**Hand-over note: restaurant supplier, visit of Tuesday**

The customer supplies restaurants and wants a folding waiter's corkscrew under its own label, 50,000 a year. It should draw the cork by levering on the bottle's lip, cut the foil and lift crown caps. Their waiters complain of hard pulls, half-drawn corks and tools that flop about in use.

What they need:

- A tight cork takes 400 N. A waiter should need no more than 110 N of hand force.
- Corks are 38 to 49 mm long. A 38 mm cork must come right out by leverage. The last of a 49 mm one may be eased out by hand.
- Bottles have an 18.5 mm bore and a lip 27 to 30 mm across. Crown caps sit on a 26 mm finish and are 6 mm high.
- One hand steadies the bottle, so nothing may need a third hand. Whatever is unfolded stays where it is put.
- The foil cutter must bear 50 N at its tip.
- Shut, it goes in an apron pocket: at most 135 x 35 x 15 mm and 100 g.
- It should last 10,000 bottles, with wet hands, spilt wine and a rinse by hand after service. No rust. It never goes in a dishwasher.
- The grip must be of a natural material that feels warm. They will not take plastic.

Price: 6 euros ex works at most.

The maker is a cutlery works, used to small pressed and ground steel goods. It has no welding, and it can't spare fitters to adjust each tool by feel.

---

**How far one swing can lift**

On a tool of about 120 mm, a hand near the tail pulls about 95 mm from the fulcrum. With 110 N there and 400 N on the cork, the worm may hang at most 110 × 95 / 400 = 26 mm from the fulcrum.

A comfortable swing is 60 degrees, from 30 below level to 30 above, and lifts the cork by about the length of that short arm. Drawing 38 mm in one swing would need a 38 mm arm and 400 × 38 / 95 = 160 N. That fails, so the cork comes out in two lifts.

I take a 22 mm arm. The hand force is 400 × 22 / 95 = 93 N and each swing lifts 22 mm. The boot, which stands on the lip, carries the rest: 323 N with the hand right at the tail. I size it for 350 N; bending and buckling of its stepped 1 mm walls at that load are still to be worked out.

**A first step that gets out of the way**

The boot needs two seats, about 39 and 59 mm below its pin. The 20 mm between them plus a full second swing gives 42 mm of lift.

One rigid boot with two notches is simplest. But the upper seat must stand about 5 mm ahead of the part below it, to reach over the lip while that part hangs outside the neck. In the second lift it would then stand over the bore, where the raised cork is.

So there are two levers on one pin. The long one has the lower seat. The short one wraps round it and has the upper seat. A finger pushes the short lever 6.5 degrees forward, which moves its end 39 × sin 6.5° = 4.4 mm, and the load keeps it on the lip. When the handle is lowered, a hairpin spring of 1 mm wire draws it back, with no third hand. A tongue inside the long lever's web stops it at rest; the backs of the long lever's arms stop it when pushed.

The upper edge of the short lever's web also hooks under a crown cap, while the lobes of its ears bear on top.

**A steel core with wood on it**

Two 1.2 mm liners of 430 stainless stand 2.5 mm apart, with worm, blade and spring between them. Mahogany scales of 3.8 mm make the handle 12.5 mm thick.

Steel sides of the same shape would be about 5 cm³, or 40 g against 3 g in wood, and would take the tool from 80 g to well over 100 g. The pull never passes through the wood: the lever bush, the worm rivet and a stop pin tie the liners steel to steel. At the bare throat, 60 mm ahead of the hand, the two liners are 14.5 mm deep and see 93 × 60 / (2.4 × 14.5² / 6) = about 66 MPa.

**A worm without a weld**

A forged tang welded to a coil would be stiffer, but this maker can't weld. The worm is therefore one 2.8 mm wire of 420, its end hammered to 5.5 x 1.12 mm and drilled for the rivet. At the eye, 400 / (2.4 × 1.12) = 149 MPa. The wire above the cork runs 2.9 mm off the line of pull and sees more: up to 400 × 2.9 / (π × 2.8³ / 32) + 400 / 6.16 = about 600 MPa, which hardened 420 bears. Two 0.65 mm washers fill the gap beside it.

The coil has 4.8 turns at 9 mm pitch and is 8.6 mm across. It leaves a 3 mm open core, so the wire follows its own track instead of boring the cork out. It ends 65 mm from its rivet, which puts the point about 38 mm into the cork before the first lift.

**One spring for worm and blade**

The backspring is also the spacer between the liners. Its front arm presses on the worm's tang and its rear arm on the blade's. Flats on the worm's tang and two corners on the blade's hold each piece shut or open. Two separate springs would add a piece and its fixing. The arms are ground to 2.4 mm, to run free in the 2.5 mm gap.

The open blade rests its back on the stop pin, 6.5 mm from its pivot. With 50 N at the tip, 36 mm out, the stop pin takes 50 × 36 / 6.5 = 277 N. The spring doesn't carry the cut.

**A boot that stays put**

A rivet peened tight would hold the boot, but only if a fitter judged each one. Instead, a hollow bush clamps the long lever's ears on the nose through a bought disc spring (DIN 2093, 8 x 4.2 x 0.4 mm, 210 N). With friction of 0.15 on two faces at about 3 mm radius, that gives 190 N mm, or nearly 3 N at the toe. The short lever turns free on a rivet through the bush, outside this clamp.

**Making 50,000 a year**

- Liners are blanked; one outline serves both sides.
- The levers are 1 mm sheet of 420 from progressive dies, then hardened. Milling 100,000 levers a year would not fit a 6 euro tool. The dies ask for 1.5 mm inside radii and for steps clear of the other bends.
- The backspring is blanked in its free shape, drilled, hardened and ground on its arms. Its rear arm is set back, so that the fitted blade presses it out flush with the liners.
- The blade is blanked, drilled and nicked soft, then hardened and ground.
- The worm is flattened, drilled and coiled soft, then hardened, pointed and polished.
- Scales are routed from dried strips, as mirrored pairs with the grain along the handle.
- Rivets, pins and bush are cold headed. The stop pin is the same piece as the worm rivet.

**Order of assembly**

1. Worm rivet and stop pin stand in the lower liner. A washer, worm, blade and the second washer follow.
2. The backspring goes in with both arms held back, then the upper liner. Both rivets are headed.
3. The scales are glued on and pinned. The edges are sanded flush and the wood oiled.
4. The long lever slides over the nose. Disc spring and bush go in, and the bush is rolled over.
5. The hairpin is hooked in, the short lever slides over, and the lever rivet is headed over a shim so that the lever stays free.

**Check against the brief**

- Hand force, 110 N: met at 93 N with the hand 95 mm out and without friction; the friction is to be tested, and a hand less than 80 mm out needs more than 110 N.
- A 38 mm cork right out: met, 42 mm of lift. A 49 mm cork leaves about 7 mm for the hand.
- 135 x 35 x 15 mm: met, about 120 x 31 x 12.5 mm.
- 100 g: met, 80 g.
- 50 N on the blade: met; the stop pin's tails see 277 / (2 × 4.0) = 35 MPa in shear. The blade's neck, 2.7 mm across beside its stop notch, sees 50 × 28 / (2.4 × 2.7² / 6) = 480 MPa, which hardened 420 bears.
- Lips of 27 to 30 mm, and crown caps: to be tested on bottles. I estimate a bite of nearly 3 mm on the lip.
- Nothing flops, no third hand: to be tested, since it rests on friction and on the hairpin's return.
- 10,000 bottles: to be tested, and in doubt. I estimate nearly 0.5% strain in the backspring's arms at full lift, which leaves little margin. First samples must be cycled and checked for set; if they take any, the arms must be made longer or thinner.
- No rust: to be tested. All the steel is stainless and the scale pins are nickel silver. The oiled wood and its glue need the same wet test.
- Natural grip: met, mahogany.
- No welding, no fitting by feel: met.
- 6 euros: not costed. The one-wire worm, sheet levers, common liner and shared rivet serve it.

The one-wire worm has a price. Its thin tang is weak sideways: 26 N at the free point gives about 26 × 60 / (5.5 × 1.12² / 6) = 1,360 MPa, enough to bend it. In the cork the pull runs along the tang, but a knock on the open worm doesn't, so this stays open. Before release the wire's end must be upset for a thicker tang, with thinner washers, or the customer asked what side load the worm must bear.

design.py (build123d, millimetres) builds the pieces and their assembly, and ends with product, the parts list, where each made piece names the folder of its shop programs. Its other words: bodies: what moves as one, the first standing still; joins: how the copies of a body hold; joints: a tree, each at 0 in the pose drawn; after: joints that move first; holds_by: the pair that keeps a setting, or hand, or load; flexible: thin and springy; stops: copies that meet at the end of a range; springs: their two ends; order: each copy with the way it comes from, and how far; show: about six seconds of the product at work; set: formed after fitting; bends: pressed aside as the other moves; yearly: how many are made in a year; spec: the ratings, loads, sizes and flows of such a product.

FILE: design.py
"""Two-stage waiter's corkscrew with wooden scales, lying on its side."""
import math

from build123d import *


# Outlines are lists of corners (x, y, radius). The lever rivet is the origin.
# Layers, from the middle plane outward
SPRING_T, LINER_T, SCALE_T = 2.5, 1.2, 3.8
ARM_T = BLADE_T = 2.4  # the spring's arms and the blade are ground thinner than the spacer, to run free
CORE = SPRING_T / 2 + LINER_T
HALF = CORE + SCALE_T

# Pins
LEVER_AT, WORM_AT, FRONT_AT, BLADE_AT = (0, 0), (22, -2), (50, 8), (98, -3)
STOP_AT = (104.5, -4.7)  # under the scales, a rivet ties the liners beside the blade's pin and stops the open blade
BUSH_HOLE, PIN_HOLE, TENON_HOLE, PIN_PLAY = 4.1, 2.6, 2.3, 0.05
BUSH, PIN, TENON, SHOULDER_D = BUSH_HOLE - PIN_PLAY, PIN_HOLE - PIN_PLAY, TENON_HOLE - PIN_PLAY, 3
EYE_PLAY, PUNCHED_PLAY = 0.1, 0.15  # in drilled eyes and in punched ones
LEVER_HEAD, WORM_HEAD = (4, 0.55), (3.4, 0.6)  # across, high
POCKET_D, POCKET_DEPTH = 3.5, 0.8  # in each scale, over the stop pin's head
SINK_D, SINK_ANGLE = 3.4, 60  # flush heads of the scale pins
SINK_H = (SINK_D - PIN) / 2 / math.tan(math.radians(SINK_ANGLE / 2))

# Handle
NOSE = [(10, 1.5, 10), (4.4, 0.2, 3), (1.8, -4, 3), (-6, -4, 4), (-6, 5.5, 8)]
BACK = [(5.5, 12, 47), (27, 16.5, 90), (53, 14.3, 60), (80, 8.4, 25), (92.3, 8.4, 0), (103, 2.4, 65), (113.8, -8.8, 0)]
BELLY = [(112.9, -10.9, 0), (94.7, -7.9, 26), (77, 1.5, 48), (48.5, -0.2, 33)]
THROAT = [(35, 2.2, 16), (23, -5.7, 4)]
TIP_R = 0.8  # hump and tail
SCALE_FRONT = [(48, -1.5, 0), (42, 1.9, 12), (35, 10.5, 12), (35, 18, 0)]
SCALE_ROUND, SCALE_BEVEL = 4, 2
ROUND_TOP = SCALE_T + 0.03  # the round runs out just above the face

# Worm, along x from its rivet
WORM_POSE, WORM_SHUT, WORM_OPEN = -53, -4.8, -164.5
WORM_SWING = [WORM_OPEN - WORM_POSE, WORM_SHUT - WORM_POSE]
WIRE, COIL_R, PITCH = 2.8, 2.9, 9
# The tang is the wire's own end, hammered flat: thinner than a forged one, with an even taper for a shoulder
TANG_W, TANG_T, TANG_R = 5.5, 0.4 * WIRE, 1
NECK = 14
TANG_L = NECK - 1.2 * WIRE
WASHER_D, WASHER_T = 5.2, 0.65  # one on each side of the tang
NECK_BEND, NECK_SIDE, COIL_START, COIL_END = 50, 50, 100, 1830  # degrees: the neck swings out, then turns into the coil
POINT_AT, POINT_LEAN, POINT_ARC, FACET_W = 62.7, 15, (-60, 195), 2

# Foil blade, along x from its pin with the edge toward +y
BLADE_SHUT, BLADE_SWING = 168, 150
BLADE_FLAT, CAM_REACH, CAM_R, CAM_RELIEF = 2.6, 2.6, 0.6, 0.2
EDGE = [(37.5, -3.6, 0.8), (22, -3.9, 70), (9.5, -1.1, 2)]
BEVEL_ANGLE = 20
TEETH, TOOTH_FROM, TOOTH_PITCH, TOOTH_DEPTH, TOOTH_Z = 18, 2.5, 1.3, 0.4, 0.2
NICK_AT, NICK_R, NICK_W, NICK_DEPTH = (22.2, -8), 12.5, 1.2, 0.7

# Backspring: its free arms reach so far into the tangs
WORM_PRELOAD, BLADE_PRELOAD = 0.75, 0.9
WORM_BIAS = 5  # degrees by which the front arm would turn the worm past shut
ARM_ZONE = [(17, -12), (115, 5.5)]  # where it is ground
REAR_BEND = (68, 2)  # the point that the rear arm swings about as it bends

# Boot, hanging along -y from the lever rivet with its open side toward +x
BOOT_POSE, BOOT_SWING, PUSH = 3, [-181.5, 88.2], 6.5
SHEET, BEND_R, STEP_ANGLE, SIDE_PLAY = 1, 1.5, 20, 0.3
WEB = -12.2  # outer face of both webs
FOLD = WEB + SHEET + BEND_R  # where the walls begin
EAR_GAP, END_PLAY = 1.2, 0.1  # between the inner and the outer ears
WALL_Z = HALF - SHEET / 2
ARM_Z = WALL_Z - SHEET - SIDE_PLAY
INNER_EAR_Z = CORE + SHEET / 2
OUTER_EAR_Z = INNER_EAR_Z + SHEET + EAR_GAP
LEVER_GRIP = 2 * OUTER_EAR_Z + SHEET + END_PLAY
# Steps in the walls: y where each begins, z of the sheet's middle before and after it
SHORT_STEPS = [(-6.5, OUTER_EAR_Z, WALL_Z)]
LONG_STEPS = [(-16.5, INNER_EAR_Z, ARM_Z), (-40, ARM_Z, WALL_Z)]
CAP_HOOK, SHORT_END, LONG_TOP, TOE = -13, -37, -44.5, -66.5
SHORT_WALL = [(FOLD, CAP_HOOK, 0), (-5.4, -16.5, 2.5), (-4.7, -8.3, 6), (-8.4, 0.9, 5), (-2.7, 4.4, 6), (4.9, 4.4, 4.4),
              (2.6, -9, 45), (1.1, -39.8, 0.6), (FOLD, SHORT_END, 0)]
TOE_WRAP = 50  # degrees of the corner that the toe's slope runs round
TONGUE_W, RELIEF, LOOP_ANGLE, LOOP_FLAT = 5, 2, 75, 1.1
TONGUE_END = -54

# A hollow rivet clamps the long lever's ears on the nose through a disc spring; the short lever turns free outside it
FLANGE_D, FLANGE_Z = 5.2, CORE + SHEET + EAR_GAP - END_PLAY
DISC_OD, DISC_ID, DISC_T, DISC_CONE, DISC_TRAVEL = 8, 4.2, 0.4, 0.2, 0.15  # DIN 2093 A 8: 210 N at this travel

# Lever spring: a hairpin round the bush's head. Its front leg hooks into the long lever, its back leg presses on the short lever's web
SPRING_WIRE, HAIRPIN_R, FRONT_LEAN, BACK_LEAN = 1, 3.3, -21, -4
FRONT_LEG, HOOK_R, HOOK_L, SEAT_D = 9.5, 1.5, 1.5, 2
KNEE, KNEE_R, FOOT = 13, 3, (-23.5, -26)
HAIRPIN_PRELOAD = 8  # degrees that its legs spread when it is free
HAIRPIN_Z = -(INNER_EAR_Z + OUTER_EAR_Z) / 2


def turned(at, angle, corners):
    """Corners turned about the origin and moved to a pin."""
    c, s = math.cos(math.radians(angle)), math.sin(math.radians(angle))
    return [(at[0] + c * x - s * y, at[1] + s * x + c * y, *r) for x, y, *r in corners]


def beyond(a, b, length=6):
    """The point that lies past corner b, on the line from corner a."""
    k = length / math.dist(a[:2], b[:2])
    return (b[0] + k * (b[0] - a[0]), b[1] + k * (b[1] - a[1]), 0)


def unloaded(corners):
    """Corners of the rear arm as they lie before the blade presses it out flush with the liners."""
    x0, y0 = REAR_BEND
    return turned(REAR_BEND, math.degrees(BLADE_PRELOAD / (BLADE_AT[0] - x0)), [(x - x0, y - y0, r) for x, y, r in corners])


def blunt(corners):
    return [(x, y, r or TIP_R) for x, y, r in corners]


def outline(corners):
    with BuildSketch(mode=Mode.PRIVATE) as sketch:
        with BuildLine():
            FilletPolyline([c[:2] for c in corners], radius=[c[2] for c in corners], close=True)
        make_face()
    face = sketch.face()
    return face if face.normal_at().Z > 0 else -face


BACK_RUN = [(*BACK[0][:2], 0), *BACK[1:]]
BELLY_RUN = [beyond(BELLY[1], BELLY[0]), *BELLY[1:], (*THROAT[0][:2], 0)]
SEAT_AT = turned((0, 0), FRONT_LEAN, [(HAIRPIN_R - (SEAT_D - SPRING_WIRE) / 2, -FRONT_LEG - HOOK_R)])[0]
BACK_LEG = [*turned((0, 0), BACK_LEAN, [(-HAIRPIN_R, 0), (-HAIRPIN_R, -KNEE)]), *[(WEB + SHEET + SPRING_WIRE / 2, y) for y in FOOT]]
# Pushed in, the short lever meets the backs of the arms with the corners of its channel
CORNER_X = FOLD - math.sqrt(BEND_R ** 2 - (BEND_R - SIDE_PLAY) ** 2)
ARM_BACK = turned((0, 0), PUSH, [(CORNER_X, -35, 2), (CORNER_X, -30, 4)])
LONG_WALL = [(FOLD, LONG_TOP, 0), (-5.2, -42, 1), (-5.2, -37, 2), *ARM_BACK, (-3.3, -18, 4), (-4.2, -12, 10), (-4.1, 4.1, 4), (4.9, 4.1, 4), (2.1, -12, 20),
             (0.6, -42, 1.5), (-0.8, -44, 3), (-1.1, -59.5, 1.2), (-7.1, -59, 1), (FOLD, -63.5, 0)]
LINER = NOSE + blunt(BACK + BELLY) + THROAT
WORM_SEAT = turned(WORM_AT, WORM_SHUT + WORM_BIAS, [(-3.5, TANG_W / 2 - WORM_PRELOAD, 1.2), (4, TANG_W / 2 - WORM_PRELOAD, 10)])
BLADE_SEAT = turned(BLADE_AT, BLADE_SHUT, [(4, BLADE_FLAT, 5), (-3.5, BLADE_FLAT, 3)])
# Inside the handle: the blade's well over the rear arm, and the slot that frees the front arm; the rear arm tapers from its root
BLADE_WELL = [(62, 12.3, 1.2), (58.5, 5.2, 3)]
REAR_ARM = [(77.5, 5.3, 45), *BLADE_SEAT, (104, -7.5, 3), (111.5, -8.5, 1), (113.3, -9.7, 0.5), *blunt(BELLY[:3])]
ARM_SLOT = [(18.5, 3.2, 1.2), (26, 3, 20), (36, 4.9, 22), (47.5, 2.8, 14), (54.5, 3.8, 1.3), (54, 6.6, 1.3), (48.5, 5.5, 8), (36, 8, 20),
            (14, 8, 3), (13.2, -0.2, 0.8)]
BACKSPRING = [(9.3, 1.35, 9), *NOSE[1:], *BACK[:3], *BLADE_WELL, *unloaded(REAR_ARM), BELLY[3], (36, 1.9, 20), *WORM_SEAT[::-1], *ARM_SLOT]
TANG = [(-TANG_W / 2, TANG_W / 2, TANG_R), (-TANG_W / 2, -TANG_W / 2, TANG_R), (TANG_L, -TANG_W / 2, 0), (TANG_L, TANG_W / 2, 0)]
# The blade's tang has a flat for half open between two corners, which the spring presses on to keep it shut or open
CAM = [(2.5, BLADE_FLAT - CAM_RELIEF, 3), (-CAM_REACH, BLADE_FLAT, CAM_R),
       *turned((0, 0), BLADE_SWING, [(CAM_REACH, BLADE_FLAT, CAM_R), (-1.5, BLADE_FLAT - CAM_RELIEF, 3)])]
STOP_X, STOP_Y = STOP_AT[0] - BLADE_AT[0], STOP_AT[1] + SHOULDER_D / 2 - BLADE_AT[1]
STOP_NOTCH = turned((0, 0), BLADE_SWING - BLADE_SHUT, [(STOP_X - 2.7, -2.6, 1), (STOP_X - 1.4, STOP_Y, 1.5), (STOP_X + 1.4, STOP_Y, 1.5), (STOP_X + 3.3, -3.3, 1)])
BLADE = [*CAM, *STOP_NOTCH, (19.5, -10.4, 28), (32.5, -7.6, 14), *EDGE, (6.5, 1.65, 1.25)]
# The shoulders of worm rivet and stop pin keep the liners from closing on what moves between them
SHOULDERED = [(SHOULDER_D / 2, 0), (SHOULDER_D / 2, SPRING_T / 2), (TENON / 2, SPRING_T / 2), (TENON / 2, CORE)]
BUSH_BORE, DISC_TOP = PIN + EYE_PLAY, CORE + SHEET + DISC_T + DISC_CONE - DISC_TRAVEL
BUSH_HEAD = [(BUSH_BORE / 2, -FLANGE_Z), (FLANGE_D / 2, -FLANGE_Z), (FLANGE_D / 2, -CORE - SHEET), (BUSH / 2, -CORE - SHEET)]


def make_liner():
    with BuildPart() as liner:
        with BuildSketch():
            add(outline(LINER))
            Circle(BUSH_HOLE / 2, mode=Mode.SUBTRACT)
            with Locations(FRONT_AT, BLADE_AT):
                Circle(PIN_HOLE / 2, mode=Mode.SUBTRACT)
            with Locations(WORM_AT, STOP_AT):
                Circle(TENON_HOLE / 2, mode=Mode.SUBTRACT)
        extrude(amount=LINER_T)
    return liner.part


def make_backspring():
    with BuildPart() as spring:
        with BuildSketch():
            add(outline(BACKSPRING))
            Circle(BUSH_HOLE / 2, mode=Mode.SUBTRACT)
            with Locations(FRONT_AT):
                Circle(PIN_HOLE / 2, mode=Mode.SUBTRACT)
        extrude(amount=SPRING_T)
        (x0, y0), (x1, y1) = ARM_ZONE
        with Locations((x0, y0, 0), (x0, y0, SPRING_T)):
            Box(x1 - x0, y1 - y0, SPRING_T - ARM_T, align=(Align.MIN, Align.MIN, Align.CENTER), mode=Mode.SUBTRACT)
    return spring.part


def shaped_side(run, closing, finish):
    """A slab whose one side follows a run of the scale's outline, with that top edge finished."""
    with BuildPart(mode=Mode.PRIVATE) as slab:
        with BuildSketch(Plane.XY.offset(ROUND_TOP)):
            add(outline(run + [(x, y, 0) for x, y in closing]))
        extrude(amount=-SCALE_ROUND - 1)
        rim = slab.edges().group_by(Axis.Z)[-1]
        finish([e for e in rim if min(e.distance_to((x, y, ROUND_TOP)) for x, y in closing) > 0.01])
    return slab.part


def make_upper_scale():
    rounded = lambda edges: fillet(edges, SCALE_ROUND)
    bevelled = lambda edges: chamfer(edges, SCALE_BEVEL, SCALE_BEVEL * math.tan(math.radians(SINK_ANGLE / 2)))
    with BuildPart() as scale_:
        add(shaped_side(BACK_RUN, [beyond(BACK[-1], BELLY[0])[:2], (0, -15)], rounded))
        add(shaped_side(BELLY_RUN, [(30, 30), (125, 30)], rounded), mode=Mode.INTERSECT)
        add(shaped_side(SCALE_FRONT, [(35, 30), (125, 30), (125, -30), (60, -30)], bevelled), mode=Mode.INTERSECT)
        Box(300, 100, SCALE_T, align=(Align.CENTER, Align.CENTER, Align.MIN), mode=Mode.INTERSECT)
        with Locations([(*at, SCALE_T) for at in (FRONT_AT, BLADE_AT)]):
            CounterSinkHole(PIN_HOLE / 2, SINK_D / 2, counter_sink_angle=SINK_ANGLE)
        with Locations(STOP_AT):
            Cylinder(POCKET_D / 2, 2 * POCKET_DEPTH, mode=Mode.SUBTRACT)
    return scale_.part


def make_lower_scale():
    return mirror(make_upper_scale(), Plane.XY)


def worm_neck(lead=math.atan(PITCH / (2 * math.pi * COIL_R))):
    """Two bends that lead the wire from the tang onto the coil."""
    a, s, c = (math.radians(angle) for angle in (NECK_BEND, NECK_SIDE, COIL_START))
    start, rising = Vector(NECK, 0, 0), Vector(math.cos(a), math.sin(a) * math.cos(s), math.sin(a) * math.sin(s))
    across = Vector(math.tan(lead), -math.sin(c), math.cos(c)).normalized()
    landing, area = Vector(0, math.cos(c), math.sin(c)) * COIL_R, rising.cross(across).X
    first, second = landing.cross(rising + across).X / area, rising.cross(landing).X / area
    with BuildLine(mode=Mode.PRIVATE):
        up = TangentArc(start, start + (rising + (1, 0, 0)) * first, tangent=(1, 0, 0))
        over = TangentArc(up @ 1, up @ 1 + (rising + across) * second, tangent=rising)
    return up.edge(), over.edge()


def make_worm():
    up, over = worm_neck()
    coil = Plane.YZ.offset((over @ 1).X) * Rot(0, 0, COIL_START) * Helix(PITCH, PITCH * (COIL_END - COIL_START) / 360, COIL_R)
    with BuildPart() as worm:
        with BuildSketch(Plane.YZ.offset(NECK)):
            Circle(WIRE / 2)
        sweep(path=Wire([up, over]))
        with BuildSketch(Plane(over @ 1, z_dir=over % 1)):
            Circle(WIRE / 2)
        sweep(path=coil, is_frenet=True)
        with BuildSketch(Plane.YZ.offset(TANG_L)):
            Rectangle(TANG_W, TANG_T)
        with BuildSketch(Plane.YZ.offset(NECK)):
            Circle(WIRE / 2)
        loft()
        with BuildSketch():
            add(outline(TANG))
            Circle((SHOULDER_D + EYE_PLAY) / 2, mode=Mode.SUBTRACT)
        extrude(amount=TANG_T / 2, both=True)
        # Two hollow facets meet in a ridge along the coil and run out to the point, which leads
        point = Pos(POINT_AT) * Rot(0, POINT_LEAN, 0)
        with BuildSketch(Plane(point * Rot(-POINT_ARC[1], 0, 0))):
            with Locations((0, COIL_R)):
                Polygon((0, 0), (-FACET_W, -FACET_W), (2 * WIRE, -FACET_W), (2 * WIRE, FACET_W), (-FACET_W, FACET_W), align=None)
        revolve(axis=Axis.X.located(point), revolution_arc=POINT_ARC[1] - POINT_ARC[0], mode=Mode.SUBTRACT)
    return worm.part


def make_worm_washer():
    with BuildPart() as washer:
        with BuildSketch():
            Circle(WASHER_D / 2)
            Circle((SHOULDER_D + PUNCHED_PLAY) / 2, mode=Mode.SUBTRACT)
        extrude(amount=WASHER_T)
    return washer.part


def cutting_edge():
    with BuildLine(mode=Mode.PRIVATE) as edge:
        FilletPolyline([c[:2] for c in EDGE], radius=EDGE[1][2])
    return edge.wire()


def tooth_gaps():
    """The three corners of each notch in the edge."""
    edge = cutting_edge()
    at = lambda s: edge @ ((TOOTH_FROM + s * TOOTH_PITCH) / edge.length)
    return [(at(k), at(k + 0.5) + Vector(0, 0, 1).cross(at(k + 1) - at(k)).normalized() * TOOTH_DEPTH, at(k + 1)) for k in range(TEETH)]


def make_foil_blade():
    edge, rise = cutting_edge(), math.tan(math.radians(BEVEL_ANGLE))
    with BuildPart() as blade:
        with BuildSketch():
            add(outline(BLADE))
            Circle((PIN + EYE_PLAY) / 2, mode=Mode.SUBTRACT)
        extrude(amount=BLADE_T / 2, both=True)
        with BuildSketch(Plane(edge @ 0, x_dir=Vector(0, 0, 1).cross(edge % 0), z_dir=edge % 0)):
            Polygon((0.05, 0), (BLADE_T / rise, BLADE_T), (-1, BLADE_T), (-1, -BLADE_T), (BLADE_T / rise, -BLADE_T), align=None)
        sweep(path=edge, mode=Mode.SUBTRACT)
        # Serrations, ground from the underside
        for a, root, b in tooth_gaps():
            notch = Face(Wire.make_polygon([root, root + (a - root) * 6, root + (b - root) * 6]))
            slope = (root - (a + b) / 2).normalized() * math.hypot(1, 2 * TOOTH_DEPTH / TOOTH_PITCH) - (0, 0, 1)
            extrude(notch.translate((0, 0, TOOTH_Z)), amount=1.5, dir=slope.normalized(), mode=Mode.SUBTRACT)
        with Locations((*NICK_AT, BLADE_T / 2 - NICK_DEPTH + NICK_R)):
            Cylinder(NICK_R, NICK_W, rotation=(90, 0, 0), mode=Mode.SUBTRACT)
    return blade.part


def step_run(z0, z1):
    return (z1 - z0) / math.tan(math.radians(STEP_ANGLE))


def channel(wall, steps, end, pin):
    """A lever: a web between two stepped walls, with an eye in each ear."""
    top = wall[0][1]
    line = [(10, steps[0][1]), *[p for y, z0, z1 in steps for p in ((y, z0), (y - step_run(z0, z1), z1))], (TOE - 1, WALL_Z)]
    with BuildPart(mode=Mode.PRIVATE) as lever:
        with BuildSketch(Plane.YZ.offset(FOLD)):
            with BuildLine():
                FilletPolyline(line, radius=BEND_R + SHEET / 2)
            trace(line_width=SHEET)
        extrude(amount=20)
        with BuildSketch():
            add(outline(wall))
            Circle((pin + PUNCHED_PLAY) / 2, mode=Mode.SUBTRACT)
        extrude(amount=HALF + 1, mode=Mode.INTERSECT)
        with BuildSketch(Plane.XZ.offset(-top)):
            with BuildLine():
                CenterArc((FOLD, HALF - SHEET - BEND_R), BEND_R + SHEET / 2, 90, 90)
                Line((WEB + SHEET / 2, HALF - SHEET - BEND_R), (WEB + SHEET / 2, 0))
            trace(line_width=SHEET)
        extrude(amount=top - end)
        mirror(about=Plane.XY)
    return lever.part


def make_short_lever():
    r, root = BEND_R + SHEET / 2, (WEB + SHEET / 2, SHORT_END + RELIEF)
    with BuildPart() as lever:
        add(channel(SHORT_WALL, SHORT_STEPS, SHORT_END, PIN))
        with Locations((WEB, SHORT_END)):
            Box(2 * SHEET + 1, 2 * RELIEF, 2 * (HALF - SHEET - BEND_R), mode=Mode.SUBTRACT)
        # The web runs on as a loop and a tongue that lies inside the long lever
        with BuildSketch():
            with BuildLine():
                out = JernArc(root, (0, -1), r, -LOOP_ANGLE)
                flat = PolarLine(out @ 1, LOOP_FLAT, direction=out % 1)
                loop = JernArc(flat @ 1, flat % 1, r, LOOP_ANGLE + 90)
                back = Line(loop @ 1, (root[0] + SHEET - r, (loop @ 1).Y))
                down = JernArc(back @ 1, (1, 0), r, -90)
                Line(down @ 1, (root[0] + SHEET, TONGUE_END))
            trace(line_width=SHEET)
        extrude(amount=TONGUE_W / 2, both=True)
    return lever.part


def make_long_lever():
    with BuildPart() as lever:
        add(channel(LONG_WALL, LONG_STEPS, TOE, BUSH))
        with Locations((*SEAT_AT, -INNER_EAR_Z)):
            Cylinder(SEAT_D / 2, 2 * SHEET, mode=Mode.SUBTRACT)
        # The slope of the toe runs on round the corners
        start = LONG_WALL[-1][1]
        with BuildPart(mode=Mode.PRIVATE) as slope:
            for k in range(5):
                with BuildSketch(Pos(FOLD, 0, HALF - SHEET - BEND_R) * Rot(0, -TOE_WRAP * k / 4, 0) * Plane.YZ.location):
                    with Locations((start + (TOE - start) * k / 4, BEND_R + SHEET / 2)):
                        Rectangle(5, SHEET + 1, align=(Align.MAX, Align.CENTER))
            loft()
        add([slope.part, slope.part.mirror(Plane.XY)], mode=Mode.SUBTRACT)
    return lever.part


def hairpin_path():
    with BuildLine() as wire:
        bow = CenterArc((0, 0), HAIRPIN_R, FRONT_LEAN, 180 + BACK_LEAN - FRONT_LEAN)
        way = -(bow % 0)
        leg = Line(bow @ 0, bow @ 0 + way * FRONT_LEG)
        hook = TangentArc(leg @ 1, leg @ 1 + (way + (0, 0, 1)) * HOOK_R, tangent=way)
        Line(hook @ 1, hook @ 1 + (0, 0, HOOK_L))
        FilletPolyline(BACK_LEG, radius=KNEE_R)
    return wire.wire()


def make_lever_spring():
    path = hairpin_path()
    with BuildPart() as spring:
        with BuildSketch(Plane(path @ 0, z_dir=path % 0)):
            Circle(SPRING_WIRE / 2)
        sweep(path=path)
    return spring.part


def rivet(shank, head):
    """A shank with a low domed head at each end, about its middle. shank: (r, z) from the middle to the head."""
    r, high, seat = head[0] / 2, head[1], shank[-1][1]
    with BuildPart() as part:
        with BuildSketch(Plane.XZ):
            with BuildLine():
                Polyline((0, seat + high), (0, 0), *shank, (r, seat), (r, seat + high / 3))
                TangentArc((0, seat + high), (r, seat + high / 3), tangent=(1, 0))
            make_face()
        revolve()
        mirror(about=Plane.XY)
    return part.part


def make_lever_rivet():
    return rivet([(PIN / 2, 0), (PIN / 2, LEVER_GRIP / 2)], LEVER_HEAD)


def make_worm_rivet():
    return rivet(SHOULDERED, WORM_HEAD)


def make_stop_pin():
    return make_worm_rivet()


def make_lever_bush():
    with BuildPart() as bush:
        with BuildSketch(Plane.XZ):
            Polygon(*BUSH_HEAD, (BUSH / 2, DISC_TOP), (FLANGE_D / 2, DISC_TOP), (FLANGE_D / 2, FLANGE_Z), (BUSH_BORE / 2, FLANGE_Z), align=None)
        revolve()
    return bush.part

def make_disc_spring():
    with BuildPart() as disc:
        with BuildSketch(Plane.XZ):
            Polygon((DISC_OD / 2, 0), (DISC_OD / 2, DISC_T), (DISC_ID / 2, DISC_T + DISC_CONE), (DISC_ID / 2, DISC_CONE), align=None)
        revolve()
    return disc.part


def make_scale_pin():
    with BuildPart() as pin:
        with BuildSketch(Plane.XZ):
            Polygon((0, 0), (PIN / 2, 0), (PIN / 2, HALF - SINK_H), (SINK_D / 2, HALF), (0, HALF), align=None)
        revolve()
        mirror(about=Plane.XY)
    return pin.part


def place(at, z=0, angle=0):
    """At a pin, z above the middle plane."""
    return Location((*at, HALF + z), angle)


if __name__ == "__main__":
    liner, scale_pin, washer = make_liner(), make_scale_pin(), make_worm_washer()
    assembly = Compound(children=[
        place(LEVER_AT, -CORE) * liner,  # Liner-1
        place(LEVER_AT, SPRING_T / 2) * liner,  # Liner-2
        place(LEVER_AT, -SPRING_T / 2) * make_backspring(),  # Backspring-1
        place(LEVER_AT, -CORE) * make_lower_scale(),  # Lower scale-1
        place(LEVER_AT, CORE) * make_upper_scale(),  # Upper scale-1
        *[place(at) * scale_pin for at in (FRONT_AT, BLADE_AT)],  # Scale pin
        place(WORM_AT, angle=WORM_POSE) * make_worm(),  # Worm-1
        *[place(WORM_AT, z) * washer for z in (-SPRING_T / 2, SPRING_T / 2 - WASHER_T)],  # Worm washer
        place(WORM_AT) * make_worm_rivet(),  # Worm rivet-1
        place(BLADE_AT, angle=BLADE_SHUT) * make_foil_blade(),  # Foil blade-1
        place(STOP_AT) * make_stop_pin(),  # Stop pin-1
        place(LEVER_AT, angle=BOOT_POSE) * make_long_lever(),  # Long lever-1
        place(LEVER_AT, CORE + SHEET) * make_disc_spring(),  # Disc spring-1
        place(LEVER_AT) * make_lever_bush(),  # Lever bush-1
        place(LEVER_AT, angle=BOOT_POSE) * make_short_lever(),  # Short lever-1
        place(LEVER_AT, HAIRPIN_Z, BOOT_POSE) * make_lever_spring(),  # Lever spring-1
        place(LEVER_AT) * make_lever_rivet(),  # Lever rivet-1
    ])

CORK, LIP, CUT = 400, 350, 50  # newtons: the pull of a tight cork, the most that the boot bears of it, and a hand on the blade
STEEL, PIN_STEEL, UP, DOWN = "stainless steel 420", "stainless steel 304", [0, 0, 1], [0, 0, -1]
FRONT_TIP, BACK_TIP = (list((place(LEVER_AT, HAIRPIN_Z, BOOT_POSE) * hairpin_path()) @ t) for t in (0, 1))
product = {
    "name": "Waiter's corkscrew",
    "yearly": 50000,
    "pieces": {
        "Liner": {"folder": "liner", "material": "stainless steel 430", "finish": "stainless steel"},
        "Backspring": {"folder": "backspring", "material": STEEL, "finish": "stainless steel"},
        "Upper scale": {"folder": "upper_scale", "material": "mahogany", "finish": "mahogany"},
        "Lower scale": {"folder": "lower_scale", "material": "mahogany", "finish": "mahogany"},
        "Worm": {"folder": "worm", "material": STEEL, "finish": "polished stainless steel"},
        "Worm washer": {"folder": "worm_washer", "material": PIN_STEEL, "finish": "stainless steel"},
        "Foil blade": {"folder": "foil_blade", "material": STEEL, "finish": "stainless steel"},
        "Long lever": {"folder": "long_lever", "material": STEEL, "finish": "stainless steel"},
        "Short lever": {"folder": "short_lever", "material": STEEL, "finish": "stainless steel"},
        "Lever spring": {"folder": "lever_spring", "material": "stainless spring steel 301", "finish": "stainless steel", "flexible": True},
        "Disc spring": {"bought": "disc spring DIN 2093 A, 8 x 4.2 x 0.4, 210 N, stainless", "material": "stainless spring steel 301",
                        "finish": "stainless steel", "grams": 0.11, "flexible": True},
        "Lever bush": {"folder": "lever_bush", "material": PIN_STEEL, "finish": "stainless steel", "set": True},
        "Lever rivet": {"folder": "lever_rivet", "material": PIN_STEEL, "finish": "stainless steel", "set": True},
        "Worm rivet": {"folder": "worm_rivet", "material": PIN_STEEL, "finish": "stainless steel", "set": True},
        "Scale pin": {"folder": "scale_pin", "material": "nickel silver", "finish": "nickel silver", "set": True},
        "Stop pin": {"folder": "worm_rivet", "material": PIN_STEEL, "finish": "stainless steel", "set": True},
    },
    # The lever spring has a leg on each lever and is counted with the long one
    "bodies": {"handle": ["Liner-1"], "worm": ["Worm-1"], "blade": ["Foil blade-1"], "long lever": ["Long lever-1", "Lever spring-1"], "short lever": ["Short lever-1"]},
    "joins": [*[[pin, liner, "stake"] for pin in ("Worm rivet-1", "Stop pin-1") for liner in ("Liner-1", "Liner-2")],
              ["Lever bush-1", "Disc spring-1", "stake"], ["Scale pin-1", "Lower scale-1", "stake"], ["Scale pin-2", "Lower scale-1", "stake"],
              ["Lower scale-1", "Liner-1", "glue"], ["Upper scale-1", "Liner-2", "glue"]],
    "joints": [
        {"name": "boot", "type": "hinge", "on": "handle", "moves": "long lever", "at": [*LEVER_AT, HALF], "axis": UP, "range": BOOT_SWING,
         "after": {"worm": WORM_SWING[1]}, "holds_by": ["Disc spring-1", "Long lever-1"]},
        {"name": "push", "type": "hinge", "on": "long lever", "moves": "short lever", "at": [*LEVER_AT, HALF], "axis": UP, "range": [0, PUSH]},
        {"name": "worm", "type": "hinge", "on": "handle", "moves": "worm", "at": [*WORM_AT, HALF], "axis": UP, "range": WORM_SWING,
         "after": {"boot": -150}, "holds_by": ["Backspring-1", "Worm-1"]},
        {"name": "blade", "type": "hinge", "on": "handle", "moves": "blade", "at": [*BLADE_AT, HALF], "axis": [0, 0, -1], "range": [0, BLADE_SWING],
         "holds_by": ["Backspring-1", "Foil blade-1"]},
    ],
    "springs": [{"copy": "Lever spring-1", "from": ["long lever", FRONT_TIP], "to": ["short lever", BACK_TIP]}],
    # The backspring is drawn as it is made, unloaded; fitted, the blade holds its rear arm out flush with the liners
    "bends": [["Backspring-1", "Worm-1"], ["Backspring-1", "Foil blade-1"]],
    "stops": [{"joint": "push", "at": 0, "between": ["Short lever-1", "Long lever-1"]},
              {"joint": "push", "at": PUSH, "between": ["Short lever-1", "Long lever-1"]},
              {"joint": "boot", "at": BOOT_SWING[0], "between": ["Short lever-1", "Liner-1"]},
              {"joint": "boot", "at": BOOT_SWING[1], "between": ["Long lever-1", "Worm-1"]},
              {"joint": "worm", "at": WORM_SWING[0], "between": ["Worm-1", "Liner-2"]},  # the coil lands on the nose, where liners and backspring are flush
              {"joint": "worm", "at": WORM_SWING[1], "between": ["Worm-1", "Backspring-1"]},
              {"joint": "blade", "at": 0, "between": ["Foil blade-1", "Backspring-1"]},
              {"joint": "blade", "at": BLADE_SWING, "between": ["Foil blade-1", "Stop pin-1"]}],
    # Fixture pins hold backspring and blade until the bush and the scale pins push them out; they are left out
    "order": [
        {"put": ["Liner-1"]},
        {"put": ["Worm rivet-1", "Stop pin-1"], "from": UP, "travel": 10},
        {"put": ["Worm washer-1"], "from": UP, "travel": 10},
        {"put": ["Worm-1", "Foil blade-1"], "from": UP, "travel": 15},
        {"put": ["Worm washer-2"], "from": UP, "travel": 10},
        {"put": ["Backspring-1"], "from": UP, "travel": 10},  # the fixture holds both arms back while it goes in
        {"put": ["Liner-2"], "from": UP, "travel": 10},  # then both rivets are headed
        {"put": ["Lower scale-1"], "from": DOWN, "travel": 10},
        {"put": ["Upper scale-1"], "from": UP, "travel": 10},
        {"put": ["Scale pin-1", "Scale pin-2"], "from": UP, "travel": 20},  # then the handle's edges are sanded flush and the wood is oiled
        {"put": ["Long lever-1"], "from": [0, -1, 0], "travel": 20},
        {"put": ["Disc spring-1"], "from": UP, "travel": 10},
        {"put": ["Lever bush-1"], "from": DOWN, "travel": 15},
        {"put": ["Lever spring-1"], "from": DOWN, "travel": 10},
        {"put": ["Short lever-1"], "from": [*turned((0, 0), BOOT_POSE, [(0, 1)])[0], 0], "travel": 75},
        {"put": ["Lever rivet-1"], "from": UP, "travel": 20},
    ],
    "show": [
        {"move": {"worm": WORM_SWING[1]}, "seconds": 0.4},
        {"move": {"boot": BOOT_SWING[1]}, "seconds": 0.6},
        {"move": {"blade": BLADE_SWING}, "seconds": 0.7},
        {"move": {"blade": 0}, "seconds": 0.6},
        {"move": {"boot": 31}, "seconds": 0.5},
        {"move": {"worm": -7}, "seconds": 0.4},
        {"move": {"push": PUSH}, "seconds": 0.3},
        {"move": {"worm": -73, "boot": -34}, "seconds": 0.9},  # first lift
        {"move": {"worm": -19, "boot": 28, "push": 0}, "seconds": 0.6},
        {"move": {"worm": -84, "boot": -41}, "seconds": 0.9},  # second lift
        {"move": {"worm": 0, "boot": 0}, "seconds": 0.5},
    ],
    "spec": {"grams": 80, "loads": [
        {"on": "Worm-1", "newtons": CORK, "way": [*turned((0, 0), WORM_POSE, [(1, 0)])[0], 0], "at": [*turned(WORM_AT, WORM_POSE, [(37, COIL_R)])[0], HALF]},
        {"on": "Long lever-1", "newtons": LIP, "way": [0, 1, 0], "at": [0, -59.3, HALF]},
        {"on": "Short lever-1", "newtons": LIP, "way": [0, 1, 0], "at": [1, -39.3, HALF]},
        {"joint": "blade", "newtons": CUT}]},
}
